**Who it is for**
A university robotics laboratory studies how groups of small robots learn together. A dozen or more drive between landmarks, watch each other and share experience over the laboratory's wireless network. The laboratory needs a small wheeled research robot that its own workshop can build and repair. The workshop has filament printers, a small lathe and mill, and a laser cutter.

**Volume and price**
- 20 robots a year
- At most €600 of parts and materials per robot, without labour

**What it must do**
- Drive at 0.2 m/s or more, and turn on the spot
- Run for 2 hours on a charge
- See all round at once, from the floor 200 mm from its centre to 30° above the horizon
- Measure the distance to walls and to its own kind, from 100 to 650 mm beyond its outline, over the front half circle; no direction there may lie more than 20° from a measured one
- Show the other robots which way it faces

**Limits**
- Turns within a 220 mm circle, cables included
- At most 310 mm high and 1.5 kg
- Hard indoor floors, with hollows 2 mm deep over the robot's length and ramps of 1:20
- Survives a hand leaning on it: 150 N down on the upper body, 100 N down on its highest point

**What it must carry**
- A Raspberry Pi 3 B (85 × 56 mm) and an Arduino Uno R3 (68.6 × 53.3 mm), for which the laboratory already has software

**Upkeep**
- Charging needs no tools
- A failed wheel drive can be changed without opening the upper part of the robot

---

**What the brief adds up to**

I size the drive for 1.34 kg, the sum of my estimates for the pieces, though I budget for 1.2 kg. That is 13 N of weight. Starting at 1 m/s² takes 1.3 N, a 1:20 ramp 0.7 N, and rolling drag about 0.7 N: 2.7 N in all. The heavy case is the hand. Its 150 N is more than ten times the robot's weight, and it may land off centre.

**Turning about the camera**

Two driven wheels and free casters turn on the spot with two motors; three omnidirectional wheels need three. I put the axle under the body's centre and the camera's axis above it, so that a turn only rotates the picture.

One caster is not enough. The centre of mass lies about 83 mm up and 2.5 mm ahead of the axle. A 1 m/s² start makes 1.34 × 83 = 111 N mm, against 13 × 2.5 = 33 N mm, so the robot would sit back. Two rigid casters would hang the tyres 2 mm clear in a 2 mm hollow. So the front caster is fixed and the rear one rides on a sprung arm.

The spring gives 1.6 N/mm and is squeezed by 2.6 mm, so it presses with 4.2 N. It acts 17.5 mm behind the pivot and the swivel lies 45 mm behind it, which gives 1.6 N there. With the arm's own weight that is about 2 N. The front caster takes about 3 N, and the tyres keep 13 − 2 − 3 = 8 N. The 2.7 N of drive then needs a friction of 0.34, which rubber gives on a hard floor.

**Wheel drives**

The bought 20 mm gearmotor gives 0.05 N m at 150 rpm. A wheel straight on its shaft would put every lean into the gearbox's own bearings. Instead each wheel has an axle in two 684 ball bearings, driven by a 24-tooth brass pinion and a 30-tooth acetal gear of module 0.8. The wheel turns at 120 rpm; with 36 mm tyres that is 0.226 m/s. After losses it has 0.06 N m, or 3.3 N at each tyre, against 1.35 N needed.

At stall, 0.29 N m on the gear's 12 mm pitch radius is 24 N on the teeth. The motor lies ahead of the axle and above it, clear of the floor. The price is a gear case that comes within 3 mm of the floor beside each wheel.

The axle is turned from cold-drawn stainless 303 bar, ordered with a yield of at least 400 MPa; the hub is turned PVC. The tyre is sawn from rubber tube and glued on unstretched, so its diameter stays true.

**Seeing all round with one camera**

Four ordinary cameras would need four USB ports, and the controller leaves three. A fisheye lens looking up loses the floor. So one camera looks up at a convex mirror in a clear tube.

The mirror is a hyperboloid with half axes of 25 and 14 mm. Its outer focus lies 53.7 mm below the tip, inside the lens barrel, so all rays share one viewpoint. It is 33 mm across, turned from aluminium, polished and plated. Camera collar and lid are turned from black acetal, because their spigots centre lens and mirror in the tube.

**Range sensors and lights**

A spinning scanner measures far more directions than the brief asks for. Five fixed infrared sensors at 45° leave gaps of 22.5° to the nearest reading, which is too much. Seven at 30° leave 15°, and one looks straight ahead. They sit in a 108 mm turret, at the height of a neighbour's turret.

Under the camera a thin white collar glows green at the front and sides and blue behind, from LEDs on a round board. A black half ring marks the front of the white top deck.

**Three printed decks**

Moulds for decks and turret would take much of the year's €12,000 at this volume. Decks, pillars, turret and gear cases are therefore printed in ABS, with heat-set inserts for the screws that join decks, pillars, turret and drives.

The battery lies between the bottom and middle decks, held by fences and a 4.5 mm foam pad squeezed to 3 mm. The main boards stand on the middle deck, with 42 mm of height under the top deck. Three pillars leave the sides open for plugs.

**Stopping a hand's lean at the rear**

A lean on the turret's rear edge, 54 mm behind the axle, can put its whole 150 N on the rear roller, which swivels between 47 and 71 mm behind the axle. At 7° the arm meets the edge of its window in the deck, 24 mm from the pivot. The caster's rear screws meet two ribs on the rear panel, 59 mm from it. From the pivot the roller lies at 33 to 57 mm, so its load always falls between the two stops.

**Power and leads**

The 7.4 V, 3.4 Ah pack holds 25 Wh. It feeds a 5 A fuse, the main switch and the converters. On the power board the battery has a two-pole plug and the switch a three-pole one with an idle middle pole. A plug forced onto the wrong socket closes no circuit.

Motor leads rise through slots in both lower decks. The turret's lead is long enough to lay the top deck beside the robot. The controller's USB lead loops outside the left rim, and the camera's spare lead is tied to the rear rim.

**Assembly and service**

The drives are built aside and screwed under the bottom deck, followed by casters, switch and battery. The middle deck goes on with its pillars, then the boards. The finished turret is screwed to the top deck, which hooks under the front pillar's head and takes two screws at the rear. Tube and mirror follow, and the battery is plugged in last.

A drive comes off by two screws from below. To focus, the tube is lifted and the lens turned by hand. A range sensor is slower: the turret must come off the top deck, and the sensor board and the sensors to its rear come out first.

**Check against the brief**

- Price: not costed; the parts list still has to be priced against the €600. Printing, fixed sensors, one camera and a mirror made on the laboratory's lathe serve it.
- Speed and turning: met, 0.226 m/s at the motor's rated speed. The drive is sized for starts of 1 m/s², but the controller holds them to 0.7: above about 1.3 m/s² on the level, or 0.8 up the ramp, the robot rocks back on its spring.
- Running time: to be tested. 25 Wh at 10 W is 2.5 hours, but the robot stops at 6.8 V with some charge left.
- View: to be tested. The tube's screws sit 4 mm from its ends. At 4.5 mm the heads of the upper two would reach down to 29.6° and hide a spot at the left and the right. They are 31 mm from the mirror's inner focus, where 0.5 × cos 30° / 31 is 0.8°, so they clear 30.4°, with 2.3 mm of acrylic left above the holes. The lid's edge limits it to 30.4° upward, and the deck's rim, with the lead tied to it, hides the floor within about 170 mm of the centre. Focused on the mirror's virtual image, about 60 mm away, the 8 mm lens stands 8 × 60 / 52 = 9.2 mm from the chip. The mirror's rim, 33 mm across and 67.3 mm away, then makes an image 33 / 67.3 × 9.2 = 4.5 mm high, so the camera is ordered with a chip at least 4.8 mm high. The tube's bored ends leave a faint line in the picture.
- Distances: met, from about 50 to 750 mm beyond the cable loops, 15° at worst from a reading. Objects lower than the beams, 138 mm up, are left to the camera.
- Facing: to be tested in the laboratory's light.
- Size: met, about 200 mm over the cable loops and 275 mm high.
- Mass: met by estimate, 1.2 to 1.34 kg; to be weighed.
- Floor: met. A 2 mm hollow lifts the rear roller 5.0 mm of its 7.0 going forward, and 3.3 of 4.1 in reverse. The foot of the ramp asks for less. At its crest the rear roller can hang 0.6 mm clear, so the robot may rock by half a degree.
- Lean of 150 N: missed, since the robot can tip over. The axle holds: with the hand on the turret's side edge one wheel carries 131 N, 14 mm outside its bearing, which makes 290 MPa in the 4 mm journal. With the hand at the top deck's edge over a wheel, 88 mm out, that wheel carries all 163 N, 14 mm outside, which makes about 360 MPa. Annealed bar would yield at about 240, the cold-drawn bar at 400 or more. A central lean gives about 180 MPa. The outer bearing takes about 250 N from the turret's edge and 315 N from the deck's, above a 684's static rating of about 225 N, so a larger one has to be fitted. The casters need a test before release. A lean on the turret's edge between a wheel and a caster, or over a caster whose roller has swung inward, can tip the robot over. Before release the bottom deck needs fixed feet near its rim, between wheels and casters and beyond the rollers, to catch the tilt before the hand's load passes them. Their reach and height have to be worked out, since feet set too low would scrape in the hollows and on the ramp.
- Lean of 100 N on top: to be tested. The tube sees only 0.4 MPa; the printed roof under it, 2.2 mm thick, is the doubt, and its bending has to be worked out first.
- Boards: met; both are screwed to the middle deck.
- Charging: met, through the pack's own plug at the right rim.
- Drive change: met, from below.

The model doesn't have the fixed feet under the bottom deck or the larger outer bearings yet.

design.py (build123d, millimetres) builds the pieces and their assembly, and ends with product, the parts list, where each made piece names the folder of its shop programs. Its other words: bodies: what moves as one, the first standing still; joins: how the copies of a body hold; joints: a tree, each at 0 in the pose drawn; lifted: off the floor for this move; stops: copies that meet at the end of a range; couples: gears, screws, belts and cables; rolls: how it runs on the floor; springs: their two ends; cables: drawn only; order: each copy with the way it comes from, and how far; show: about six seconds of the product at work; along: threaded on before the wire is fixed; in_place: wound, tied or threaded where it sits; yearly: how many are made in a year; spec: the ratings, loads, sizes and flows of such a product; drives: what moves each axis. Part 1 of 3:

FILE: design.py
"""Swarm research robot: two driven wheels, three printed decks, a turret of seven range sensors and a mirror camera.
The front is toward -Y and the left wheel at +X. Bearings round the body count from the front, to the left."""

import math

from build123d import *


# ---------------------------------------------------------------- fits and standard sizes
PLAY = 0.2  # a side, between printed pieces
LEAD = 0.4  # lead-in and edge break
GRIP = 0.04  # interference in bought plugs
CLEAR = {2: 2.2, 2.2: 2.4, 2.5: 2.8, 2.9: 3.2, 3: 3.4, 4: 4.5}  # clearance holes
COARSE = {3: 3.6, 4: 4.8}  # ISO 273 coarse, where pegs and screws of two printed pieces go in together
PILOT = {2.2: 1.7, 2.9: 2.3}  # for tapping screws
INSERT_L = {2: 4, 2.5: 4, 3: 6, 4: 6}  # heat-set inserts, d + 1 across
INSERT_ROOM = 2  # under an insert
PAN_HEAD = {2: (4, 1.6), 2.2: (4.2, 1.8), 2.5: (5, 2.1), 2.9: (5.5, 2.4), 3: (5.6, 2.4), 4: (8, 3.1)}  # ISO 7045 and 7049
BUTTON_HEAD = {3: (5.7, 1.65, 2), 4: (7.6, 2.2, 2.5)}  # ISO 7380: across, high, key; a hex key reaches them between the decks
NUT_M3 = (3, 5.5, 4)  # ISO 10511: thread, across flats, height
SHIM, WASHER = (3.2, 7, 0.5), (4.3, 9, 0.8)  # ISO 7089 M3 and M4: bore, across, thick
INSERT_BOSS_D, SHORT_INSERT_L, SHORT_HOLE_L = 8, 4, 5.4  # short M3 inserts in blind holes keep metal from the battery
PEG_D, PEG_H = 3, 3  # locating pegs
PCB_T = 1.6
PITCH = 2.54

# ---------------------------------------------------------------- decks and pillars
DECK_D, DECK_T = 170, 4
BOTTOM_Z, MIDDLE_Z, TOP_Z = 34, 61, 107  # undersides
TOP_D, TOP_T, TOP_EDGE_R = 180, 6, 2
BOTTOM_FACE, MIDDLE_FACE, TOP_FACE = BOTTOM_Z + DECK_T, MIDDLE_Z + DECK_T, TOP_Z + TOP_T
POST_PITCH, POST_FOOT_D, POST_HEAD_D = 102, 19, 13
POST_H = MIDDLE_Z - BOTTOM_FACE
SPARE_HOLES = [(side * x, y) for side in (1, -1) for x, y in ((28, -62), (67, 1))]
NOTCH_X, NOTCH_W = 71, 40  # the bottom deck's notches run out to the rear
ARCH_Y, ARCH_X, ARCH_INNER_R, ARCH_CREST_X, ARCH_R = -21, 62.5, 18, 70, 21
PILLAR_W, PILLAR_DEPTH, PILLAR_Y, PILLAR_R = 30, 14, -82, 4  # Y: its front face
PILLAR_H = TOP_Z - MIDDLE_FACE
PILLAR_SCREW_Y = -72
TENON_W, TENON_T, TENON_DROP = 22, 6, 10
HOOK_H, HOOK_LIP = 5, 1.5
WALL_FROM, WALL_ARC = 96, 26  # the rear pillars' bearing and width
WALL_WAIST_R, WALL_HEAD_R, WALL_FOOT_R, WALL_JAW_R, WALL_THROAT_R = 84, 69, 75, 91.5, 83.5
WALL_HEAD_H, WALL_FOOT_H, WALL_JAW_DROP, WALL_JAW_RISE = 9, 8, 10, 2
WALL_TOP_SCREW_R, WALL_FOOT_SCREW_R = 74, 79
WALL_BEARINGS = (WALL_FROM + WALL_ARC / 2, -WALL_FROM - WALL_ARC / 2)
HEAD_BORE_D, HEAD_BORE_H = 7, 3.5
LEAD_HOLE_D = 36  # in the top deck
POCKET_RINGS, POCKET_DEPTH, POCKET_RIB, LAND = ((22, 41), (55, 85)), 4, 4, (46, 44)  # under the top deck
MASK_D, MASK_T = 166, 1
TIE_BEARING, TIE_R, TIE_W, TIE_T = -168, 77, 3.6, 1

# ---------------------------------------------------------------- wheel drives
WHEEL_D, WHEEL_W, WHEEL_X, HUB_D = 36, 15, 73, 30
RIM_D, RIM_T, GLUE_PLAY, KEY_HOLE_D = 33, 1, 0.05, 2  # the tyre is glued on unstretched, against a rim; a key reaches the set screw through it
AXLE_Z = WHEEL_D / 2
MODULE, PINION_TEETH, GEAR_TEETH, PRESSURE_ANGLE, BACKLASH = 0.8, 24, 30, 20, 0.08
PINION_HUB_D, GEAR_HUB_D, GEAR_HUB_L, GEAR_FACE = 12, 20, 5.5, 4.5
CENTRES, MOTOR_RISE = MODULE * (PINION_TEETH + GEAR_TEETH) / 2, 30  # the motor lies ahead of the axle and above it
MOTOR_Y, MOTOR_UP = -CENTRES * math.cos(math.radians(MOTOR_RISE)), CENTRES * math.sin(math.radians(MOTOR_RISE))
MOTOR_Z = AXLE_Z + MOTOR_UP
GEAR_PHASE = 180 - MOTOR_RISE - 4.5 * 360 / GEAR_TEETH  # a gap faces the pinion, the set screw is on top
PINION_PHASE = -MOTOR_RISE + 8 * 360 / PINION_TEETH
MOTOR_D, GEARBOX_L, MOTOR_L, MOTOR_FLATS, MOTOR_BOSS_D, MOTOR_BOSS_L = 20, 18, 42, 15.4, 7, 2
MOTOR_SHAFT_D, MOTOR_SHAFT_L, MOTOR_HOLES, MOTOR_THREAD_L = 4, 15, 15, 5
ENCODER_D, ENCODER_L, ENCODER_BOARD_T, ENCODER_SOCKET_R = 11, 6, 1.2, 6  # on the motor's tail
FLAT = 0.5  # depth of the flats under the set screws
BEARING_BORE, BEARING_D, BEARING_W, INNER_RING_D, OUTER_RING_BORE = 4, 9, 4, 5.6, 6  # 684
SEAT_D = BEARING_D + 0.01  # H7: the outer rings stand still and slide in by hand; only the turning inner rings are pressed
CASE_X, CASE_WALL, CASE_ROOM, COVER_T = 49, 5, 11, 5.6
END_FLOAT, PILOT_PLAY = 0.3, 0.1  # behind the cover's bearing; across the milled spigots and the motor's boss
COVER_X = CASE_X + CASE_WALL + CASE_ROOM
CASE_FRONT, CASE_REAR, CASE_TOP, CASE_R, BELLY_SLOPE, TAIL_SLOPE, CASE_CORNER_R = -39, 22, BOTTOM_Z - AXLE_Z, 15, 34, 62, 4
GEAR_ROOM_R, PINION_ROOM_R, SHOULDER_D, MOTOR_SEAT_T = 13.4, 11.2, 7, 2.6
CASE_SCREWS, CASE_SCREW_X, CASE_SEAT_T, CASE_BORE_D = (-34, 17.5), CASE_X + 4.5, 8, 6.2  # from below, so that a drive comes off by itself
COVER_SCREWS, COVER_BORE_D, COVER_BORE_H, COVER_SPIGOT_D, COVER_SPIGOT_H = [(-34.4, 11), (15, 10.5)], 6, 3.8, 5.4, 1.2
COVER_PILOT_L = 8.5
WINDOW_W, GABLE_H, HOOD_WALL, PLUG_NOTCH = 21, 1.8, 2, (15, 16)  # in the bottom deck
AXLE_D, AXLE_END_D, AXLE_PROUD, AXLE_PLAY, AXLE_FLAT_L = 5, 3.5, 4, 0.02, 6
JOURNAL_D = BEARING_BORE + 0.006  # m5
AXLE_X = CASE_X + CASE_WALL - BEARING_W
AXLE_L = WHEEL_X + WHEEL_W + AXLE_PROUD - AXLE_X
GEAR_X = CASE_X + CASE_WALL + 0.5
BRASS_SET_L, LONG_SET_L, WHEEL_THREAD_R = 4, 8, 9.5  # set screws

# ---------------------------------------------------------------- casters
CASTER_Y, CASTER_HOLES, CASTER_PLATE, CASTER_PLATE_T = 59, 28, 36, 1.5
CASTER_H = BOTTOM_Z - SHIM[2]  # the front one is shimmed onto the floor; the rear one rides on a sprung arm, so that the tyres keep their load
ROLLER_D, ROLLER_W, ROLLER_PIN_D, TRAIL = 25, 13, 4, 12
FORK_D, FORK_T, FORK_DROP, FORK_CROWN, KINGPIN_D = 24, 1.5, 3, 4, 6
CASTER_SWIVEL = 94
FRONT_FIXINGS, REAR_FIXINGS = [[(x * CASTER_HOLES / 2, end * CASTER_Y + y * CASTER_HOLES / 2) for y in (-1, 1) for x in (-1, 1)] for end in (-1, 1)]
CASE_FIXINGS = [(side * CASE_SCREW_X, y) for side in (1, -1) for y in CASE_SCREWS]
ARM_Z, ARM_T, ARM_NOSE_W, ARM_NOSE_R, ARM_HOLE_D, ARM_GAP = 26, 5, 14, 3.6, 26, 19  # the swivel turns in the hole, and goes in by the gap
PIVOT_Y, PIVOT_Z, PIN_D, PIVOT_L, PIN_PRESS, PIN_PLAY = 14, ARM_Z + ARM_NOSE_R, 3, 22, 0.03, 0.1
ARM_DROOP, ARM_LIFT = 3, 7  # degrees: the caster drops 2.4 and rises 5.5
BRACKET_Z, BRACKET_W, BRACKET_FRONT, BRACKET_STEP, BRACKET_REAR, BRACKET_PLAY = 23, 34, 9, 16, 26, 0.3
BRACKET_FIXINGS, BRACKET_PEGS = [[(side * x, y) for side in (1, -1)] for x, y in ((12.2, 21), (9.2, 12))]
# The arm drops onto the rear edge of the bracket's floor. It rises to the front edge of its window in the deck, and the caster's rear screws
# to two ribs on the rear panel, so that the roller's load falls between these stops at every swivel.
BRACKET_FLOOR = PIVOT_Z - ARM_NOSE_R / math.cos(math.radians(ARM_DROOP)) - (BRACKET_REAR - PIVOT_Y) * math.tan(math.radians(ARM_DROOP))
ARM_WINDOW_Y = PIVOT_Y + (BOTTOM_Z - PIVOT_Z) / math.tan(math.radians(ARM_LIFT)) - (ARM_T - ARM_NOSE_R) / math.sin(math.radians(ARM_LIFT))
ARM_WINDOW_W = CASTER_PLATE + 3
STOP_RIB_W, STOP_RIB_L = 4, 9
SPRING_D, SPRING_WIRE, SPRING_COILS, SPRING_FREE = 7, 0.7, 6, 14  # 1.6 N/mm: the caster bears about 2 N on a level floor and 3 N at the top
SPRING_Y, SPRING_Z, SPRING_L, SPRING_CUP_D = 31.5, ARM_Z + 2, 11.4, 7.8

# ---------------------------------------------------------------- battery and rear panel
BATTERY, BATTERY_Y, RIB_H, RIB_W, RIB_L = (122, 70, 17), -3, 3, 3, 90
RIB_YS, FENCE_PITCH, FENCE_L, FENCE_T, FENCE_H, PACK_PLAY = (-35, 26), 46, 24, 3, 7, 0.8
BATTERY_Z = BOTTOM_FACE + RIB_H
PAD = (60, 20, 4.5)  # squeezed by a third
PANEL_Y, PANEL_T, PANEL_W, PANEL_POST_D, PANEL_POST_Y = 80, 2, 46, 7, 74
PANEL_POSTS = [(-PANEL_W / 2 - 3, PANEL_POST_Y), (PANEL_W / 2 + 3, PANEL_POST_Y)]
TONGUE_W, TONGUE_H = 36, 1.6  # the middle deck holds the panel's upper edge
PANEL_Z = (BOTTOM_FACE + MIDDLE_Z) / 2
SWITCH_BODY, SWITCH_BEZEL, SWITCH_TABS, SWITCH_DEPTH = (19, 12.7, 11), (21, 15, 2), 7, 17
LOWER_SLOTS, UPPER_SLOT = [((side * 33, 42), 18, 7) for side in (1, -1)], ((0.5, 45), 30, 10, 90)  # cable ways that pass the plugs: centre, length, width, turn
COUPLER, COUPLER_AT, COUPLER_SLOPE, COUPLER_NOSE, SLEEVE_L, SLEEVE_T = (14, 9, 6), (-78, -13, 84), 43, 5, 8, 1.6  # each half of the battery's connector
COUPLER_FLANGE, COUPLER_BARB = 1, 0.8  # the socket's, on each side

# ---------------------------------------------------------------- boards
BOSS_D, BOSS_H, BOSS_HOLE_L = 6.5, 4, 7  # blind above the battery
BOARD_Z = MIDDLE_FACE + BOSS_H
UNO, UNO_AT = (68.6, 53.3), (-3.7, -45)  # Arduino Uno R3
UNO_HOLES, UNO_PEG = [(13.97, 2.54), (66.04, 7.62), (66.04, 35.56)], (15.24, 50.8)
UNO_HEADERS = [(27.94, 2.54, 8), (45.72, 50.8, 8), (50.8, 2.54, 6), (18.8, 50.8, 10)]  # first pin and pins
UNO_SOCKET_H, HEADER_T, PIN_W, PIN_L = 8.5, 2.5, 0.64, 6
USB_B, USB_B_AT, USB_B_NOSE = (16, 12, 11), (-6.2, 38.1), (8, 8, 7.3)
SHIELD_FROM, SHIELD_UP = 13.5, PCB_T + UNO_SOCKET_H + HEADER_T
PI, PI_AT = (85, 56), (60, -42)  # Raspberry Pi 3 B
PI_HOLES = [(x, y) for x in (3.5, 61.5) for y in (3.5, 52.5)]
PI_USB_YS, PI_USB_ZS, PI_PORT_X, USB_A_NOSE, PI_GPIO = (29, 47), (4, 12.5), 87, (9, 12, 4.5), (8.37, 52.5)
PI_INLET, MICRO_NOSE, MICRO_GRIP, MICRO_TAIL = (10.6, -1, PCB_T + 1.5), (4.5, 6.9, 1.8), (9, 11, 7), 6  # USB micro-B
POWER, POWER_AT = (42, 44), (-25, 49)
POWER_HOLES = [(x * 17.5, y * 18.5) for x in (-1, 1) for y in (-1, 1)]
PH_PITCH, XH_PITCH, SOCKET_WALL, SOCKET_FLOOR = 2, 2.5, 0.6, 1.5
# JST sockets: length, width, height, and how far the plug stands out. On each board, unlike jobs have unlike plugs
PH3, PH4, PH6, PH8 = [(PH_PITCH * poles + 1.9, 4.5, 6, 2) for poles in (3, 4, 6, 8)]
XH2, XH3, VH2, VH3 = (7.4, 5.8, 7, 2.8), (9.9, 5.8, 7, 2.8), (7.9, 8.5, 10, 2.5), (11.8, 8.5, 10, 2.5)
SHIELD_SOCKETS = {"left motor": ((64, 17), 270), "right motor": ((64, 35), 90), "supply": ((36, 42), 180), "turret": ((46, 9), 0)}  # place and turn
POWER_SOCKETS = {"battery": ((15, -9.5), 90), "switch": ((15, 7.5), 90), "computer": ((4, -17.5), 0), "shield": ((-8, -17.5), 0)}
VH_PITCH, VH_PIN_OFFSET, VH_HOLE_D = 3.96, 0.55, 1.7  # JST VH
VH_POLES = {"battery": 2, "switch": 3}  # the switch's middle pole is idle

# ---------------------------------------------------------------- turret
TURRET_D, TURRET_H, TURRET_BORE, ROOF_T = 108, 50, 99, 2.2  # bore and roof
MAST_SEAT_D, MAST_SEAT_T = 40, 3  # the roof is thicker under the camera's screws
TURRET_TOP = TOP_FACE + TURRET_H
TURRET_SCREW_R, TURRET_BOSS_H, TURRET_BEARINGS, TURRET_PEGS = 47, 12, (45, 135, 225, 315), (105, 255)
SENSOR_STEP, SENSOR_COUNT = 30, 7  # twelve stations; the five at the rear stay empty
SENSOR_BEARINGS = [SENSOR_STEP * (k - SENSOR_COUNT // 2) for k in range(SENSOR_COUNT)]
SENSOR_SIDES = [-1 if bearing < 0 else 1 for bearing in SENSOR_BEARINGS]  # each socket looks away from the front
SENSOR_Z = TOP_FACE + TURRET_H / 2
SENSOR_HOLES, SENSOR_L, SENSOR_W, SENSOR_BODY_T, SENSOR_T = 37, 29.5, 13, 6.3, 13.5  # Sharp GP2Y0A21
SENSOR_TAB = (5.9, 10.1, 1.5)  # its board's tab, under its socket
HOOD_W, EAR_W, EAR_T, LENS_PITCH, LENS_D = 8.4, 7.5, 1.5, 20, 5.5
FACET_R, SENSOR_R = 51.5, 37.8  # the floor of the band's groove, the sensors' backs: each plug clears the next sensor
CROSS_T, CROSS_H, CROSS_W, BAND_H, APERTURE_D = 1, 44, 26.8, 10, 6
BAR_W, BAR_T, BAR_BOSS_D, BAR_BOSS_H = 10, 2.5, 7, 8
# The sensor board hangs face down from the roof, so its X is the robot's -X.
SENSOR_BOARD, SENSOR_BOARD_Z, SENSOR_BOARD_WAY_D, SOCKET_RING_R = (64, 56), TOP_FACE + 24, 18, 23.5
SENSOR_BOARD_HOLES = [(side * x, y) for side in (1, -1) for x, y in ((10, -10), (17, 24))]
SOCKET_BEARINGS = [-bearing - side * SENSOR_STEP / 2 for bearing, side in zip(SENSOR_BEARINGS, SENSOR_SIDES)]
TURRET_SOCKETS = {"lights": ((15, 15), 0), "shield": ((0, 29.5), 0)}

# ---------------------------------------------------------------- lights, camera and mirror
LIGHT_D, LIGHT_H, LIGHT_WALL, LIGHT_TOP_T = 49, 13, 1.2, 2.8
LIGHT_BOARD_D, CAMERA_WAY_D = 45, 13
LIGHT_POST_D, LIGHT_POSTS, LIGHT_PEG, LIGHT_BOARD_SOCKET = 6, [(-11.5, 0), (11.5, 0)], (0, -11.5), (0, 11.5)
BOX_Z, BOX_W, BOX_H, BOX_WALL, BOX_R = TURRET_TOP + LIGHT_H, 36, 7, 1.6, 3
BOX_FLOOR = 2.4
CAMERA_W, CAMERA_HOLES, HOLDER_D, HOLDER_H, BARREL_D, BARREL_H = 32, 28, 18, 3, 14, 15
CAMERA_SCREWS = [(x * CAMERA_HOLES / 2, y * CAMERA_HOLES / 2) for x in (-1, 1) for y in (-1, 1)]
COLLAR_Z, COLLAR_H, FLANGE_T = BOX_Z + BOX_H, 15, 2
CAMERA_Z = COLLAR_Z - 0.6  # the collar stands on the box's wall, clear of the camera's board
LENS_RING = (BARREL_D - 0.4, HOLDER_D + 2, 1.5)  # bore, across, thick; squeezed by a quarter
COLLAR_BORE, COLLAR_RECESS_D, COLLAR_RECESS_H, WELL_D, WELL_H = 14.2, 26, 3.5, 32, 5.5
TUBE_D, TUBE_WALL, TUBE_L, TUBE_SCREW = 50, 2, 89, 4  # the screws from each end, so near it that the upper heads stay above the view
TUBE_SEAT_D, TUBE_SEAT_L = 46.4, 13.4  # bored in each end
TUBE_Z, SPIGOT_D = COLLAR_Z + FLANGE_T, TUBE_SEAT_D - 0.1
TUBE_THREAD_L, TUBE_DRILL_L = 9.5, 12
LID_H, LID_RIM_T, LID_BORE_D, LID_BORE_H = 10, 1, 9, 3.2
LID_Z = TUBE_Z + TUBE_L + LID_RIM_T - LID_H
MIRROR_D, MIRROR_H, MIRROR_A, MIRROR_B = 33, 17, 25, 14  # A and B: the hyperbola's half axes; its outer focus lies in the lens, 53.7 below the tip
MIRROR_STUB_D, MIRROR_STUB_H, MIRROR_PLAY, MIRROR_THREAD_L, MIRROR_DRILL_L = 16, 4, 0.05, 9, 12

BASE = (Align.CENTER, Align.CENTER, Align.MIN)
HANG = (Align.CENTER, Align.CENTER, Align.MAX)
CUT = Mode.SUBTRACT


def polar(r, angle):
    return r * math.cos(math.radians(angle)), r * math.sin(math.radians(angle))


def round_body(r, bearing):
    """The place at that radius and bearing from the front."""
    return polar(r, bearing - 90)


def on_board(at, point):
    """Where a point of the Uno or the computer lies: both have their length toward the rear."""
    return at[0] - point[1], at[1] + point[0]


def ends(part, which):
    """The edges of the lowest (0) or highest (-1) faces."""
    return part.edges().group_by(Axis.Z)[which]


def turned(*corners):
    """The half section of a round piece, from its (radius, height) corners."""
    with BuildSketch(Plane.XZ) as section:
        with BuildLine():
            Polyline(*corners, close=True)
        make_face()
    return section.sketch


def insert_hole(d):
    Hole((d + 1) / 2, INSERT_L[d] + INSERT_ROOM)


# ================================================================ printed frame
def notched_disc():
    with BuildSketch() as disc:
        Circle(DECK_D / 2)
        with Locations((0, -NOTCH_W / 2)), GridLocations(2 * NOTCH_X + DECK_D, 0, 2, 1):
            RectangleRounded(DECK_D, DECK_D, 2, align=(Align.CENTER, Align.MIN), mode=CUT)
    return disc.sketch


def cable_way(deck, centre, *slot):
    """A slot through a deck with both its edges broken."""
    with BuildSketch() as way, Locations(centre):
        SlotOverall(*slot)
    extrude(way.sketch, DECK_T, mode=CUT)
    chamfer(deck.edges(Select.LAST).filter_by(Plane.XY), LEAD)


def arch(side):
    with BuildPart() as swell:
        with BuildSketch(Plane.XY.offset(MOTOR_Z - BOTTOM_Z)), Locations((0, ARCH_Y)):
            corners = [(ARCH_X, 0), (DECK_D, 0), (DECK_D, ARCH_R), (ARCH_CREST_X, ARCH_R), (ARCH_X, ARCH_INNER_R)]
            Polygon(*[(side * x, r) for x, r in corners[::side]], align=None)
        revolve(axis=Axis((0, ARCH_Y, MOTOR_Z - BOTTOM_Z), (1, 0, 0)))
        extrude(notched_disc().moved(Pos(0, 0, DECK_T)), ARCH_R, mode=Mode.INTERSECT)
    return swell.part


def make_bottom_deck():
    with BuildPart() as deck:
        extrude(notched_disc(), DECK_T)
        chamfer(ends(deck, 0), LEAD)
        for slot in LOWER_SLOTS:
            cable_way(deck, *slot)
        with Locations((0, 0, DECK_T)):
            with GridLocations(POST_PITCH, POST_PITCH, 2, 2):
                Cone(POST_FOOT_D / 2, POST_HEAD_D / 2, POST_H, align=BASE)
            # the battery's ribs and fences
            with Locations(*[(0, y) for y in RIB_YS]):
                Box(RIB_L, RIB_W, RIB_H, align=BASE)
            with Locations((0, BATTERY_Y)), GridLocations(FENCE_PITCH, BATTERY[1] + FENCE_T + 2 * PACK_PLAY, 2, 2):
                Box(FENCE_L, FENCE_T, FENCE_H, align=BASE)
            # bosses for the inserts of the drives and the rear caster's bracket, and for its spring
            with Locations(*CASE_FIXINGS, *BRACKET_FIXINGS):
                Cylinder(INSERT_BOSS_D / 2, RIB_H, align=BASE)
            with Locations((0, SPRING_Y)):
                Cylinder(SPRING_CUP_D / 2 + HOOD_WALL, RIB_H, align=BASE)
            # a hood parts the battery from the motors and pinions
            with Locations((0, MOTOR_Y)):
                Box(2 * ARCH_CREST_X, WINDOW_W + 2 * HOOD_WALL, RIB_H, align=BASE)
        # the rear panel and its posts
        with BuildSketch(Plane.XY.offset(DECK_T)):
            with Locations((0, PANEL_Y - PANEL_T / 2)):
                Rectangle(PANEL_W + 2 * PANEL_T, PANEL_T)
            with Locations(*PANEL_POSTS):
                Circle(PANEL_POST_D / 2)
            with Locations(*[(x, (y + PANEL_Y) / 2) for x, y in PANEL_POSTS]):
                Rectangle(2 * PANEL_T, PANEL_Y - PANEL_POST_Y)
        extrude(amount=POST_H)
        with Locations(*[(x, y, DECK_T + POST_H) for x, y in PANEL_POSTS]):
            Cylinder(PEG_D / 2, PEG_H, align=BASE)
        chamfer(ends(deck, -1), LEAD)
        with Locations((0, PANEL_Y - PANEL_T / 2, DECK_T + POST_H)):
            Box(TONGUE_W, PANEL_T, TONGUE_H, align=BASE)
        with BuildSketch(Plane.XZ.offset(-PANEL_Y)), Locations((0, PANEL_Z - BOTTOM_Z)):
            Rectangle(SWITCH_BODY[0] + 2 * PLAY, SWITCH_BODY[1] + 2 * PLAY)
        extrude(amount=PANEL_T, mode=CUT)
        # a rib at each side of the switch stops the rear caster, square on a screw's head
        with BuildSketch(*[Plane.YZ.offset(side * CASTER_HOLES / 2) for side in (1, -1)]):
            with Locations((PANEL_Y - PANEL_T, DECK_T)):
                Rectangle(STOP_RIB_L, POST_H, align=(Align.MAX, Align.MIN))
            with Locations(Pos(PIVOT_Y, PIVOT_Z - BOTTOM_Z) * Rot(0, 0, ARM_LIFT) * Pos(0, CASTER_H + PAN_HEAD[3][1] - PIVOT_Z)):
                Rectangle(PANEL_Y, POST_H, align=(Align.MIN, Align.MAX), mode=CUT)
        extrude(amount=STOP_RIB_W / 2, both=True)
        # an arch swells over each gear case and runs out to the rim
        for side in (1, -1):
            add(arch(side))
        # a channel under the hood for the gear cases and the motors
        with BuildSketch(Plane.YZ):
            with Locations((MOTOR_Y, 0)):
                Rectangle(WINDOW_W, DECK_T, align=(Align.CENTER, Align.MIN))
            with Locations((MOTOR_Y, DECK_T)):
                Trapezoid(WINDOW_W, GABLE_H, 38, align=(Align.CENTER, Align.MIN))
        extrude(amount=COVER_X + LEAD, both=True, mode=CUT)
        # a notch for the motors' plugs, the window that the rear caster rises into, and holes for its bracket's pegs
        with BuildSketch():
            with Locations((0, MOTOR_Y)):
                RectangleRounded(*PLUG_NOTCH, 1, align=(Align.CENTER, Align.MIN))
            with Locations((0, ARM_WINDOW_Y)):
                RectangleRounded(ARM_WINDOW_W, PANEL_Y - PANEL_T - ARM_WINDOW_Y, 3, align=(Align.CENTER, Align.MIN))
            with Locations(*BRACKET_PEGS):
                Circle(PEG_D / 2 + PLAY)
        extrude(amount=DECK_T, mode=CUT)
        with Locations((0, SPRING_Y)):
            Cylinder(SPRING_CUP_D / 2, SPRING_Z + SPRING_L - BOTTOM_Z, align=BASE, mode=CUT)
            Cone(SPRING_CUP_D / 2 + LEAD, SPRING_CUP_D / 2, LEAD, align=BASE, mode=CUT)
        with Locations(*FRONT_FIXINGS, *SPARE_HOLES):
            Cylinder(CLEAR[3] / 2, DECK_T, align=BASE, mode=CUT)
        with Locations(*CASE_FIXINGS, *BRACKET_FIXINGS):
            Cylinder(2, SHORT_HOLE_L, align=BASE, mode=CUT)
        with Locations((0, 0, DECK_T + POST_H)), GridLocations(POST_PITCH, POST_PITCH, 2, 2):
            insert_hole(4)
    return deck.part


def coupler_plane(floor):
    """The middle of the battery's connector, above that level; X runs up along it."""
    run, rise = polar(1, COUPLER_SLOPE)
    return Plane((*COUPLER_AT[:2], COUPLER_AT[2] - floor), x_dir=(run, 0, rise), z_dir=(-rise, 0, run))


def make_middle_deck():
    uno = [on_board(UNO_AT, p) for p in UNO_HOLES]
    small = [on_board(PI_AT, p) for p in PI_HOLES] + [(POWER_AT[0] + x, POWER_AT[1] + y) for x, y in POWER_HOLES]
    peg = on_board(UNO_AT, UNO_PEG)
    with BuildPart() as deck:
        Cylinder(DECK_D / 2, DECK_T, align=BASE)
        chamfer(deck.edges().filter_by(GeomType.CIRCLE), LEAD)
        cable_way(deck, *UPPER_SLOT)
        with Locations((0, PANEL_Y - PANEL_T / 2)):
            Box(TONGUE_W + 4 * PLAY, PANEL_T + 2 * PLAY, TONGUE_H + 2 * PLAY, align=BASE, mode=CUT)
        # notches that key the rear pillars
        for bearing in WALL_BEARINGS:
            with BuildSketch():
                Polygon((0, 0), *[round_body(DECK_D, bearing + way * (WALL_ARC / 2 + 0.2)) for way in (-1, 1)], align=None)
                Circle(WALL_THROAT_R - PLAY, mode=CUT)
            extrude(amount=DECK_T, mode=CUT)
        # bosses for the boards
        with Locations((0, 0, DECK_T)), Locations(*uno, *small, peg):
            Cylinder(BOSS_D / 2, BOSS_H, align=BASE)
        with Locations((*peg, DECK_T + BOSS_H)):
            Cylinder(PEG_D / 2 - 0.1, PEG_H, align=BASE)
        chamfer(ends(deck, -1), LEAD)
        for places, d in ((uno, 2.9), (small, 2.2)):
            with Locations((0, 0, DECK_T + BOSS_H)), Locations(*places):
                Hole(PILOT[d] / 2, BOSS_HOLE_L)
        # a slanted sleeve holds the battery's connector, with room for a finger at each side of its plug
        sleeve = coupler_plane(MIDDLE_Z)
        with BuildSketch(Plane.XZ.offset(-COUPLER_AT[1])):
            low, high = [[sleeve.from_local_coords((x, 0, way * (COUPLER[2] / 2 + SLEEVE_T))) for x in (COUPLER_FLANGE, COUPLER_FLANGE + SLEEVE_L)] for way in (-1, 1)]
            Polygon((low[0].X, DECK_T), (low[1].X, DECK_T), *[(p.X, p.Z) for p in (low[1], high[1], high[0], low[0])], align=None)
        extrude(amount=COUPLER[1] / 2 + SLEEVE_T, both=True)
        with Locations(sleeve.location * Pos(COUPLER[0] / 2, 0)):
            Box(COUPLER[0], COUPLER[1] + 2 * PLAY, COUPLER[2] + 2 * PLAY, mode=CUT)
        with BuildSketch():
            with GridLocations(POST_PITCH, POST_PITCH, 2, 2):
                Circle(COARSE[4] / 2)
            with Locations((0, PILLAR_SCREW_Y), *[round_body(WALL_FOOT_SCREW_R, b) for b in WALL_BEARINGS]):
                Circle(CLEAR[3] / 2)
            with Locations(*PANEL_POSTS):
                Circle(COARSE[PEG_D] / 2)
            with Locations((0, PILLAR_Y + TENON_T / 2)):
                Rectangle(TENON_W + 2 * PLAY, TENON_T + 2 * PLAY)
        extrude(amount=DECK_T, mode=CUT)
    return deck.part


def make_front_pillar():
    """Origin: the middle of its front face, on the middle deck. The top deck slides under the lip of its head."""
    crown = PILLAR_H + TOP_T + HOOK_H
    with BuildPart() as pillar:
        with BuildSketch():
            RectangleRounded(PILLAR_W, PILLAR_DEPTH, PILLAR_R - 0.1, align=(Align.CENTER, Align.MIN))
        extrude(amount=PILLAR_H)
        with BuildSketch(Plane.YZ):
            lip = PILLAR_H + TOP_T + 2 * PLAY
            Polygon((0, -TENON_DROP), (TENON_T, -TENON_DROP), (TENON_T, lip), (TENON_T + HOOK_LIP, lip), (TENON_T + HOOK_LIP, crown), (0, crown), align=None)
        extrude(amount=TENON_W / 2, both=True)
        chamfer(ends(pillar, 0) + ends(pillar, -1), 2 * LEAD)
        with Locations(Pos(0, PILLAR_SCREW_Y - PILLAR_Y) * Rot(180, 0, 0)):
            insert_hole(3)
    return pillar.part


def make_rear_pillar():
    """Origin: on the body's axis, on the middle deck. Its jaw takes the deck's rim."""
    lip = -DECK_T - 2 * PLAY
    head, gusset = PILLAR_H - WALL_HEAD_H, WALL_WAIST_R - WALL_HEAD_R
    with BuildPart() as pillar:
        revolve(turned((WALL_FOOT_R, -WALL_JAW_DROP), (WALL_JAW_R, -WALL_JAW_DROP), (WALL_JAW_R, WALL_JAW_RISE), (TOP_D / 2, 2 * WALL_JAW_RISE),
                       (TOP_D / 2, PILLAR_H), (WALL_HEAD_R, PILLAR_H), (WALL_HEAD_R, head), (WALL_WAIST_R, head - gusset - 4),
                       (WALL_WAIST_R, WALL_FOOT_H + 3), (WALL_FOOT_R, WALL_FOOT_H + 1), (WALL_FOOT_R, LEAD), (WALL_FOOT_R + LEAD, 0), (WALL_THROAT_R, 0),
                       (WALL_THROAT_R, lip), (WALL_FOOT_R + LEAD, lip), (WALL_FOOT_R, lip - LEAD)), Axis.Z, WALL_ARC)
        with Locations((*polar(WALL_TOP_SCREW_R, WALL_ARC / 2), PILLAR_H)):
            Cylinder(2, INSERT_L[3] + INSERT_ROOM, align=HANG, mode=CUT)
        with Locations(polar(WALL_FOOT_SCREW_R, WALL_ARC / 2)):
            Cylinder(2, INSERT_L[3] + 1, align=BASE, mode=CUT)
            Cylinder(COVER_BORE_D / 2 + PLAY, WALL_JAW_DROP, align=HANG, mode=CUT)  # way for the screw
    return pillar.part


def make_top_deck():
    with BuildPart() as deck:
        Cylinder(TOP_D / 2, TOP_T, align=BASE)
        fillet(ends(deck, -1), TOP_EDGE_R)
        chamfer(ends(deck, 0), LEAD)
        Hole(LEAD_HOLE_D / 2)
        chamfer(deck.edges(Select.LAST).filter_by(GeomType.CIRCLE), 2 * LEAD)
        # pockets underneath save weight up here
        with BuildSketch():
            for inner, outer in reversed(POCKET_RINGS):
                Circle(outer)
                Circle(inner, mode=CUT)
            with PolarLocations(0, 2, 45, 180):
                Rectangle(TOP_D, POCKET_RIB, mode=CUT)
            with Locations(*[Rot(0, 0, b) * Pos(0, -TOP_D / 2) for b in (0, *WALL_BEARINGS, TIE_BEARING)]):
                RectangleRounded(*LAND, 3, mode=CUT)
        extrude(amount=POCKET_DEPTH, mode=CUT)
        with BuildSketch():
            with Locations(*[round_body(TURRET_SCREW_R, b) for b in TURRET_BEARINGS]):
                Circle(COARSE[3] / 2)
            with Locations(*[round_body((TURRET_D + TURRET_BORE) / 4, b) for b in TURRET_PEGS]):
                Circle(COARSE[PEG_D] / 2)
            with Locations((0, PILLAR_Y + (TENON_T - HOOK_LIP) / 2)):
                Rectangle(TENON_W + 2 * PLAY, TENON_T + HOOK_LIP + 2 * PLAY)
            with Locations(Rot(0, 0, TIE_BEARING) * Pos(0, -TIE_R + TIE_T)):
                Rectangle(TIE_W + 1, 2 * TIE_T)
        extrude(amount=TOP_T, mode=CUT)
        with Locations((0, 0, TOP_T)):
            with Locations(*[round_body(WALL_TOP_SCREW_R, b) for b in WALL_BEARINGS]):
                CounterBoreHole(CLEAR[3] / 2, HEAD_BORE_D / 2, HEAD_BORE_H, TOP_T)
    return deck.part


def make_mask():
    with BuildPart() as mask:
        with BuildSketch():
            Circle(MASK_D / 2)
            Circle(TURRET_D / 2 + PLAY, mode=CUT)
            Rectangle(TOP_D, TOP_D, align=(Align.CENTER, Align.MIN), mode=CUT)
            with Locations((0, PILLAR_Y + TENON_T + HOOK_LIP + PLAY)):
                Rectangle(TENON_W + 2 * PLAY, PILLAR_DEPTH, align=(Align.CENTER, Align.MAX), mode=CUT)
        extrude(amount=MASK_T)
    return mask.part


def make_battery_pad():
    with BuildPart() as pad:
        with BuildSketch():
            RectangleRounded(*PAD[:2], 5)
        extrude(amount=PAD[2])
    return pad.part


# ================================================================ rear caster's suspension
def make_caster_arm():
    """Origin: under the body's axis, on its underside. The caster's plate lies on its four bosses"""
    nose, half, front = ARM_NOSE_W / 2, CASTER_PLATE / 2, CASTER_Y - CASTER_PLATE / 2
    pivot = Pos(0, PIVOT_Y, ARM_NOSE_R) * Rot(0, 90, 0)
    with BuildPart() as arm:
        with BuildSketch():
            with Locations((0, CASTER_Y)):
                RectangleRounded(CASTER_PLATE, CASTER_PLATE, 4)
            edge = [(nose, PIVOT_Y), (nose, BRACKET_REAR + 1), (half, front + 2), (half, CASTER_Y)]
            Polygon(*edge, *[(-x, y) for x, y in reversed(edge)], align=None)
            with Locations((0, CASTER_Y)):
                Circle(ARM_HOLE_D / 2, mode=CUT)
                Rectangle(ARM_GAP, CASTER_PLATE, align=(Align.CENTER, Align.MIN), mode=CUT)
        extrude(amount=ARM_T)
        with Locations(pivot):
            Cylinder(ARM_NOSE_R, ARM_NOSE_W)
            Cylinder((PIN_D + PIN_PLAY) / 2, ARM_NOSE_W, mode=CUT)
        with Locations(*REAR_FIXINGS):
            Cylinder(INSERT_BOSS_D / 2 - PLAY, CASTER_H - CASTER_PLATE_T - ARM_Z, align=BASE)
            Hole(2)
        with Locations((0, SPRING_Y, ARM_T)):
            CounterSinkHole(SPRING_CUP_D / 2, SPRING_CUP_D / 2 + LEAD, ARM_Z + ARM_T - SPRING_Z, 90)
    return arm.part


def make_caster_bracket():
    """Origin: under the body's axis, on its underside. A saddle under the deck that holds the arm's pin"""
    height, rearward = BOTTOM_Z - BRACKET_Z, (Align.CENTER, Align.MIN)
    with BuildPart() as bracket:
        with BuildSketch():
            for width, front in ((PIVOT_L, BRACKET_FRONT), (BRACKET_W, BRACKET_STEP)):
                with Locations((0, front)):
                    RectangleRounded(width, BRACKET_REAR - front, 2, align=rearward)
        extrude(amount=height)
        with Locations(*[(x, y, height) for x, y in BRACKET_PEGS]):
            Cylinder(PEG_D / 2, PEG_H, align=BASE)
        chamfer(ends(bracket, -1), LEAD)
        with Locations((0, 0, BRACKET_FLOOR - BRACKET_Z)):
            Box(ARM_NOSE_W + 2 * BRACKET_PLAY, BRACKET_REAR, height, align=(*rearward, Align.MIN), mode=CUT)
        with Locations(Pos(0, PIVOT_Y, PIVOT_Z - BRACKET_Z) * Rot(0, 90, 0)):
            Cylinder((PIN_D - PIN_PRESS) / 2, PIVOT_L, mode=CUT)
        with Locations(*[Pos(*p) * Rot(180, 0, 0) for p in BRACKET_FIXINGS]):
            CounterBoreHole(COARSE[3] / 2, CASE_BORE_D / 2, height - CASE_SEAT_T, height)
    return bracket.part


def make_caster_spring():
    """At its fitted length"""
    with BuildPart() as spring:
        Cylinder(SPRING_D / 2, SPRING_L, align=BASE)
        Hole(SPRING_D / 2 - SPRING_WIRE)
    return spring.part


# ================================================================ wheel drive
def case_outline():
    """Seen along the axle, which is the origin: round under the wheel's gear, and rising straight to both ends."""
    front, rear = polar(CASE_R, -90 - BELLY_SLOPE), polar(CASE_R, -90 + TAIL_SLOPE)
    nose = (CASE_FRONT, front[1] + (front[0] - CASE_FRONT) * math.tan(math.radians(BELLY_SLOPE)))
    tail = (CASE_REAR, rear[1] + (CASE_REAR - rear[0]) * math.tan(math.radians(TAIL_SLOPE)))
    with BuildSketch() as outline:
        with BuildLine():
            ThreePointArc(front, (0, -CASE_R), rear)
            Polyline(rear, tail, (CASE_REAR, CASE_TOP), (CASE_FRONT, CASE_TOP), nose, front)
        make_face()
        fillet([v for v in outline.vertices() if 0 < v.Y < CASE_TOP - 1], CASE_CORNER_R)
    return outline.sketch


def bearing_seat(seat_l, depth):
    """Sunk into the XY plane, with a lead-in and a shoulder for the outer ring; the axle's shoulders keep the bearing in."""
    seat = SEAT_D / 2
    return turned((0, 0), (seat + LEAD, 0), (seat, -LEAD), (seat, -seat_l), (SHOULDER_D / 2, -seat_l), (SHOULDER_D / 2, -depth), (0, -depth))


def make_gear_case(side):
    """Origin: the axle, on the face that takes the motor. Z runs outward, Y upward."""
    height = CASE_WALL + CASE_ROOM
    motor = (MOTOR_Y, MOTOR_UP)
    with BuildPart() as case:
        extrude(case_outline(), height)
        with Locations((MOTOR_Y, CASE_TOP)):  # a tongue keys it in the deck's window
            Box(WINDOW_W - 2 * PLAY, DECK_T - PLAY, CASE_WALL, align=(Align.CENTER, Align.MIN, Align.MIN))
        chamfer(case.edges().filter_by(Axis.Z).group_by(Axis.Y)[-1], 2 * LEAD)
        with BuildSketch(Plane.XY.offset(CASE_WALL)):
            Circle(GEAR_ROOM_R)
            with Locations(motor):
                Circle(PINION_ROOM_R)
            with Locations((MOTOR_Y - PINION_ROOM_R, MOTOR_UP)):
                Rectangle(PINION_ROOM_R - MOTOR_Y + GEAR_ROOM_R / 2, CASE_TOP, align=Align.MIN)
        extrude(amount=CASE_ROOM, mode=CUT)
        revolve(bearing_seat(BEARING_W, CASE_WALL).moved(Pos(0, 0, CASE_WALL)), Axis.Z, mode=CUT)
        with Locations((*motor, CASE_WALL)):
            Hole((MOTOR_BOSS_D + PILOT_PLAY) / 2)
            with GridLocations(MOTOR_HOLES, 0, 2, 1):
                CounterBoreHole(CLEAR[2.5] / 2, PAN_HEAD[2.5][0] / 2 + PLAY, CASE_WALL - MOTOR_SEAT_T, CASE_WALL)
        with Locations((0, 0, height)), Locations(*COVER_SCREWS):
            CounterBoreHole(PILOT[2.9] / 2, (COVER_SPIGOT_D + PILOT_PLAY) / 2, COVER_SPIGOT_H + PLAY, COVER_PILOT_L)
        with Locations(*[Pos(y, -CASE_R, CASE_SCREW_X - CASE_X) * Rot(90, 0, 0) for y in CASE_SCREWS]):
            CounterBoreHole(CLEAR[3] / 2, CASE_BORE_D / 2, CASE_R + CASE_TOP - CASE_SEAT_T, CASE_R + CASE_TOP)
        if side < 0:
            mirror(about=Plane.YZ, mode=Mode.REPLACE)
    return case.part


def make_gear_cover(side):
    """Origin: the axle, on the face that meets the case."""
    with BuildPart() as cover:
        extrude(case_outline(), COVER_T)
        chamfer(ends(cover, -1), LEAD)
        with Locations(*COVER_SCREWS):  # spigots line its bearing up with the case's
            Cylinder(COVER_SPIGOT_D / 2, COVER_SPIGOT_H, align=HANG)
        chamfer(ends(cover, 0), LEAD)
        revolve(bearing_seat(BEARING_W + END_FLOAT, COVER_T).moved(Rot(180, 0, 0)), Axis.Z, mode=CUT)
        with Locations((0, 0, COVER_T)), Locations(*COVER_SCREWS):
            CounterBoreHole(CLEAR[2.9] / 2, COVER_BORE_D / 2, COVER_BORE_H, COVER_T + COVER_SPIGOT_H)
        if side < 0:
            mirror(about=Plane.YZ, mode=Mode.REPLACE)
    return cover.part


def make_left_gear_case():
    return make_gear_case(1)


def make_right_gear_case():
    return make_gear_case(-1)


def make_left_gear_cover():
    return make_gear_cover(1)


def make_right_gear_cover():
    return make_gear_cover(-1)


def spur_outline(teeth):
    """Involute teeth, the first on the X axis."""
    pitch_r = MODULE * teeth / 2
    base_r, root_r, tip_r = pitch_r * math.cos(math.radians(PRESSURE_ANGLE)), pitch_r - 1.25 * MODULE, pitch_r + MODULE

    def half_angle(r):
        involute = [math.tan(a) - a for a in (math.acos(base_r / pitch_r), math.acos(base_r / r))]
        return math.degrees((math.pi * MODULE / 2 - BACKLASH) / (2 * pitch_r) + involute[0] - involute[1])

    flank = [(r, half_angle(r)) for r in (base_r, pitch_r, tip_r)]
    step, foot = 360 / teeth, flank[0][1]
    with BuildSketch() as outline:
        with BuildLine():
            for middle in (k * step for k in range(teeth)):
                for way in (-1, 1):
                    Line(polar(root_r, middle + way * foot), polar(base_r, middle + way * foot))
                    ThreePointArc(*[polar(r, middle + way * a) for r, a in flank])
                CenterArc((0, 0), tip_r, middle - flank[2][1], 2 * flank[2][1])
                CenterArc((0, 0), root_r, middle + foot, step - 2 * foot)
        make_face()
    return outline.sketch


def make_spur_gear(teeth, bore, hub_d):
    """Hub first, with an M3 set screw along X."""
    with BuildPart() as gear:
        Cylinder(hub_d / 2, GEAR_HUB_L, align=BASE)
        chamfer(ends(gear, 0), LEAD)
        extrude(spur_outline(teeth).moved(Pos(0, 0, GEAR_HUB_L)), GEAR_FACE, dir=(0, 0, 1))
        with Locations(Rot(180, 0, 0)):
            CounterSinkHole(bore / 2, bore / 2 + LEAD, GEAR_HUB_L + GEAR_FACE, 90)
        with Locations(Pos(0, 0, GEAR_HUB_L / 2) * Rot(0, 90, 0)):
            Cylinder(1.5, hub_d, align=BASE, mode=CUT)
    return gear.part


def make_pinion():
    return make_spur_gear(PINION_TEETH, MOTOR_SHAFT_D, PINION_HUB_D)


def make_wheel_gear():
    return make_spur_gear(GEAR_TEETH, AXLE_D, GEAR_HUB_D)


AXLE_STEPS = (BEARING_W, BEARING_W + CASE_ROOM, WHEEL_X - AXLE_X)  # its shoulders, from the inner end
AXLE_FLATS = ((GEAR_X + GEAR_HUB_L / 2 - AXLE_X, AXLE_D), (WHEEL_X + WHEEL_W / 2 - AXLE_X, AXLE_END_D))  # middle, and the seat that each lies on


def make_axle():
    journal, seat, end = JOURNAL_D / 2, (AXLE_D - AXLE_PLAY) / 2, (AXLE_END_D - AXLE_PLAY) / 2
    inner, outer, wheel = AXLE_STEPS
    edge = LEAD / 2
    with BuildPart() as axle:
        revolve(turned((0, 0), (journal - LEAD, 0), (journal, LEAD), (journal, inner), (seat, inner), (seat, outer), (journal, outer), (journal, wheel - edge / 2),
                       (journal - edge / 2, wheel), (end, wheel), (end, AXLE_L - LEAD), (end - LEAD, AXLE_L), (0, AXLE_L)), Axis.Z)
        with Locations(*[(d / 2 - FLAT, 0, z) for z, d in AXLE_FLATS]):
            Box(AXLE_D, AXLE_D, AXLE_FLAT_L, align=(Align.MIN, Align.CENTER, Align.CENTER), mode=CUT)
    return axle.part


def make_wheel_hub():
    seat, edge = (HUB_D - GLUE_PLAY) / 2, 2 * LEAD
    with BuildPart() as hub:
        revolve(turned((0, 0), (RIM_D / 2, 0), (RIM_D / 2, RIM_T), (seat, RIM_T), (seat, WHEEL_W - edge), (seat - edge, WHEEL_W), (0, WHEEL_W)), Axis.Z)
        with Locations(Rot(180, 0, 0)):
            CounterSinkHole(AXLE_END_D / 2, AXLE_END_D / 2 + LEAD, WHEEL_W, 90)
        with Locations(Pos(HUB_D / 2, 0, WHEEL_W / 2) * Rot(0, 90, 0)):  # for the set screw
            CounterBoreHole(1.5, CLEAR[3] / 2, HUB_D / 2 - WHEEL_THREAD_R, HUB_D / 2)
    return hub.part


def make_tyre():
    """Origin: its hub's."""
    with BuildPart() as tyre:
        with Locations((0, 0, RIM_T)):
            Cylinder(WHEEL_D / 2, WHEEL_W - RIM_T, align=BASE)
        Hole(HUB_D / 2)
        with Locations(Pos(WHEEL_D / 2, 0, WHEEL_W / 2) * Rot(0, 90, 0)):
            Hole(KEY_HOLE_D / 2, WHEEL_D / 2)
    return tyre.part

# ================================================================ turret
def make_turret():
    middle, inside = TURRET_H / 2, TURRET_H - ROOF_T
    screws = [round_body(TURRET_SCREW_R, b) for b in TURRET_BEARINGS]
    stations = [Rot(0, 0, b) * Pos(0, 0, middle) for b in range(0, 360, SENSOR_STEP)]
    outward = (Align.CENTER, Align.MAX, Align.CENTER)
    with BuildPart() as turret:
        Cylinder(TURRET_D / 2, TURRET_H, align=BASE)
        chamfer(ends(turret, -1), LEAD)
        Cylinder(TURRET_BORE / 2, inside, align=BASE, mode=CUT)
        with Locations((0, 0, TURRET_H)):
            Cylinder(MAST_SEAT_D / 2, MAST_SEAT_T, align=HANG)
        # posts for the sensor board
        with Locations(*[(x, y, SENSOR_BOARD_Z - TOP_FACE) for x, y in SENSOR_BOARD_HOLES]):
            Cylinder(BOSS_D / 2, TURRET_TOP - SENSOR_BOARD_Z, align=BASE)
            Cylinder(PILOT[2.2] / 2, BOSS_HOLE_L, align=BASE, mode=CUT)
        # bosses for the deck's screws and the sensors' ears, and two pegs
        with Locations(*screws):
            Cylinder(INSERT_BOSS_D / 2, TURRET_BOSS_H, align=BASE)
        with Locations(*stations), Locations((0, -SENSOR_R - EAR_T, 0)):
            Box(HOOD_W - 2 * PLAY, FACET_R - SENSOR_R - EAR_T, TURRET_H, align=outward)
        with Locations(*[round_body((TURRET_D + TURRET_BORE) / 4, b) for b in TURRET_PEGS]):
            Cylinder(PEG_D / 2, PEG_H, align=HANG)
        chamfer(ends(turret, 0), LEAD)
        # the band's groove runs all round, with a flat behind each cross
        with BuildSketch(Plane.XY.offset(middle)):
            Circle(TURRET_D)
            RegularPolygon(FACET_R, 360 // SENSOR_STEP, major_radius=False, rotation=SENSOR_STEP / 2, mode=CUT)
        extrude(amount=BAND_H / 2 + PLAY, both=True, mode=CUT)
        with Locations(*stations):
            with Locations((0, -FACET_R, 0)):
                Box(HOOD_W + 2 * PLAY, TURRET_D / 2 - FACET_R + 1, CROSS_H + 2 * PLAY, align=outward, mode=CUT)
            with Locations((0, -SENSOR_R, 0)):
                Box(HOOD_W + 2 * PLAY, TURRET_D / 2 - SENSOR_R, SENSOR_L + 2 * PLAY, align=outward, mode=CUT)
            with Locations(*[Pos(0, -SENSOR_R, way * SENSOR_HOLES / 2) * Rot(90, 0, 0) for way in (-1, 1)]):
                Cylinder(CLEAR[2.9] / 2, TURRET_D / 2 - SENSOR_R, align=BASE, mode=CUT)
        with Locations(Rot(180, 0, 0)), Locations(*screws):
            insert_hole(3)
        # ways through the roof
        with BuildSketch(Plane.XY.offset(TURRET_H - MAST_SEAT_T)):
            Circle(CAMERA_WAY_D / 2)
            with Locations(LIGHT_BOARD_SOCKET):
                RectangleRounded(PH3[0] + 3, PH3[1] + 2, 1)
            with Locations(*LIGHT_POSTS):
                Circle(CLEAR[2.5] / 2)
            with Locations(LIGHT_PEG):
                Circle(PEG_D / 2 + PLAY)
        extrude(amount=MAST_SEAT_T, mode=CUT)
    return turret.part


def make_sensor_cross():
    """Masks one sensor but for its two lenses; the arms of all seven form the band."""
    with BuildPart() as cross:
        with BuildSketch():
            Rectangle(HOOD_W, CROSS_H)
            Rectangle(CROSS_W, BAND_H)
            with GridLocations(0, SENSOR_HOLES, 1, 2):
                Circle(CLEAR[2.9] / 2, mode=CUT)
            with GridLocations(0, LENS_PITCH, 1, 2):
                Circle(APERTURE_D / 2, mode=CUT)
        extrude(amount=CROSS_T)
    return cross.part


def make_sensor_clamp():
    """Takes the two screws behind a sensor's ears"""
    with BuildPart() as bar:
        with BuildSketch():
            RectangleRounded(BAR_W, CROSS_H, 2)
        extrude(amount=BAR_T)
        with GridLocations(0, SENSOR_HOLES, 1, 2):
            Cylinder(BAR_BOSS_D / 2 - 0.1, BAR_BOSS_H, align=BASE)
            Hole(PILOT[2.9] / 2)
    return bar.part


def make_light_collar():
    """A thin white cup over the LEDs, which glows; it carries the camera."""
    inside = LIGHT_H - LIGHT_TOP_T
    with BuildPart() as collar:
        Cylinder(LIGHT_D / 2, LIGHT_H, align=BASE)
        chamfer(ends(collar, -1), LEAD)
        Cylinder(LIGHT_D / 2 - LIGHT_WALL, inside, align=BASE, mode=CUT)
        with Locations((0, 0, PCB_T)), Locations(*LIGHT_POSTS, LIGHT_PEG):  # they hold the light board down
            Cylinder(LIGHT_POST_D / 2, inside - PCB_T, align=BASE)
        with Locations((*LIGHT_PEG, PCB_T)):
            Cylinder(PEG_D / 2, PCB_T + MAST_SEAT_T - LEAD, align=HANG)
        chamfer(ends(collar, 0), LEAD)
        Hole(CAMERA_WAY_D / 2)
        with Locations(*LIGHT_POSTS):
            Hole(CLEAR[2.5] / 2)
    return collar.part


def make_camera_box():
    with BuildPart() as box:
        with BuildSketch():
            RectangleRounded(BOX_W, BOX_W, BOX_R)
        extrude(amount=BOX_H)
        with BuildSketch(Plane.XY.offset(BOX_FLOOR)):
            RectangleRounded(CAMERA_W + 2 * PLAY, CAMERA_W + 2 * PLAY, BOX_R - BOX_WALL)
        extrude(amount=BOX_H, mode=CUT)
        with Locations(*CAMERA_SCREWS):  # seats for the camera's board
            Cylinder(BOSS_D / 2, CAMERA_Z - PCB_T - BOX_Z, align=BASE)
            Hole(1.5)
        with Locations(*LIGHT_POSTS):
            Cylinder(BOSS_D / 2 + PLAY, INSERT_L[2.5], align=BASE)
            Hole(1.75)
        Hole(CAMERA_WAY_D / 2)
    return box.part


def radial_threads(height):
    """Two M3 holes for the tube's screws."""
    with Locations((0, 0, height)), PolarLocations(SPIGOT_D / 2, 2), Locations(Rot(0, 90, 0)):
        CounterBoreHole(1.25, 1.5, TUBE_THREAD_L, TUBE_DRILL_L)


def make_camera_collar():
    """Its bore centres the lens in the tube; in its well, fingers turn the lens to focus it."""
    spigot, bore = SPIGOT_D / 2, COLLAR_BORE / 2
    with BuildPart() as collar:
        revolve(turned((COLLAR_RECESS_D / 2, 0), (TUBE_D / 2, 0), (TUBE_D / 2, FLANGE_T), (spigot, FLANGE_T), (spigot, COLLAR_H - LEAD), (spigot - LEAD, COLLAR_H),
                       (WELL_D / 2 + LEAD, COLLAR_H), (WELL_D / 2, COLLAR_H - LEAD), (WELL_D / 2, COLLAR_H - WELL_H), (bore, COLLAR_H - WELL_H),
                       (bore, COLLAR_RECESS_H + LEAD), (bore + LEAD, COLLAR_RECESS_H), (COLLAR_RECESS_D / 2, COLLAR_RECESS_H)), Axis.Z)
        with Locations(*CAMERA_SCREWS):
            Hole(CLEAR[2] / 2)
        radial_threads(FLANGE_T + TUBE_SCREW)
    return collar.part


def make_lens_ring():
    """Foam: it holds the camera on its seats, drags on the lens so that the focus stays set, and keeps the LEDs' light out of the tube"""
    bore, d, thick = LENS_RING
    with BuildPart() as ring:
        Cylinder(d / 2, thick, align=BASE)
        Hole(bore / 2)
    return ring.part


def make_tube():
    with BuildPart() as tube:
        Cylinder(TUBE_D / 2, TUBE_L, align=BASE)
        with Locations(Rot(180, 0, 0), Pos(0, 0, TUBE_L)):
            CounterBoreHole(TUBE_D / 2 - TUBE_WALL, TUBE_SEAT_D / 2, TUBE_SEAT_L, TUBE_L)
        chamfer(ends(tube, 0) + ends(tube, -1), LEAD)
        with Locations(*[Pos(0, 0, z) * Rot(0, 90, 0) for z in (TUBE_SCREW, TUBE_L - TUBE_SCREW)]):
            Hole(CLEAR[3] / 2)
    return tube.part


def make_lid():
    spigot, under_rim, seat = SPIGOT_D / 2, LID_H - LID_RIM_T, MIRROR_STUB_D / 2
    with BuildPart() as lid:
        revolve(turned((seat + LEAD, 0), (spigot - LEAD, 0), (spigot, LEAD), (spigot, under_rim), (TUBE_D / 2, under_rim), (TUBE_D / 2, LID_H),
                       (LID_BORE_D / 2, LID_H), (LID_BORE_D / 2, LID_H - LID_BORE_H), (CLEAR[4] / 2, LID_H - LID_BORE_H), (CLEAR[4] / 2, MIRROR_STUB_H + PLAY),
                       (seat, MIRROR_STUB_H + PLAY), (seat, LEAD)), Axis.Z)
        radial_threads(under_rim - TUBE_SCREW)
    return lid.part


def mirror_points(count=23):
    """(radius, height above the tip) along the hyperbola, from the tip to the rim."""
    radii = [MIRROR_D / 2 * k / (count - 1) for k in range(count)]
    return [(r, MIRROR_A * (math.hypot(1, r / MIRROR_B) - 1)) for r in radii]


def make_mirror():
    """Origin: its tip. It sees from the floor to 30 degrees above the horizon, all from its inner focus."""
    curve = mirror_points()
    rim, stub, top = curve[-1], (MIRROR_STUB_D - MIRROR_PLAY) / 2, MIRROR_H + MIRROR_STUB_H
    slope = (MIRROR_A / MIRROR_B) ** 2 * rim[0] / (rim[1] + MIRROR_A)
    with BuildPart() as bowl:
        with BuildSketch(Plane.XZ):
            with BuildLine():
                Spline(*curve, tangents=((1, 0), (1, slope)))
                Polyline(rim, (rim[0], MIRROR_H), (stub, MIRROR_H), (stub, top - LEAD), (stub - LEAD, top), (0, top), (0, 0))
            make_face()
        revolve(axis=Axis.Z)
        with Locations((0, 0, top)):
            CounterBoreHole(1.65, 2, MIRROR_THREAD_L, MIRROR_DRILL_L)
    return bowl.part


# ================================================================ bare circuit boards
def make_interface_board():
    """An Arduino shield, in the Uno's coordinates: motor bridge, 5 V for the turret, light switches."""
    with BuildPart() as board:
        with BuildSketch(), Locations((SHIELD_FROM, 0)):
            Rectangle(UNO[0] - SHIELD_FROM, UNO[1], align=Align.MIN)
        extrude(amount=PCB_T)
    return board.part


def make_power_board():
    with BuildPart() as board:
        with BuildSketch():
            RectangleRounded(*POWER, 3)
            with Locations(*POWER_HOLES):
                Circle(CLEAR[2.2] / 2, mode=CUT)
            for name, poles in VH_POLES.items():
                (x, y), _ = POWER_SOCKETS[name]
                with Locations((x - VH_PIN_OFFSET, y)), GridLocations(0, VH_PITCH, 1, poles):
                    Circle(VH_HOLE_D / 2, mode=CUT)
        extrude(amount=PCB_T)
    return board.part


def make_sensor_board():
    """Gathers the turret's leads into one; the camera's and the lights' pass through its middle"""
    length, width = SENSOR_BOARD
    with BuildPart() as board:
        with BuildSketch():
            with Locations((0, (length - width) / 2)):
                SlotOverall(length, width, rotation=90)
            Circle(SENSOR_BOARD_WAY_D / 2, mode=CUT)
            with Locations(*SENSOR_BOARD_HOLES):
                Circle(CLEAR[2.2] / 2, mode=CUT)
        extrude(amount=PCB_T)
    return board.part
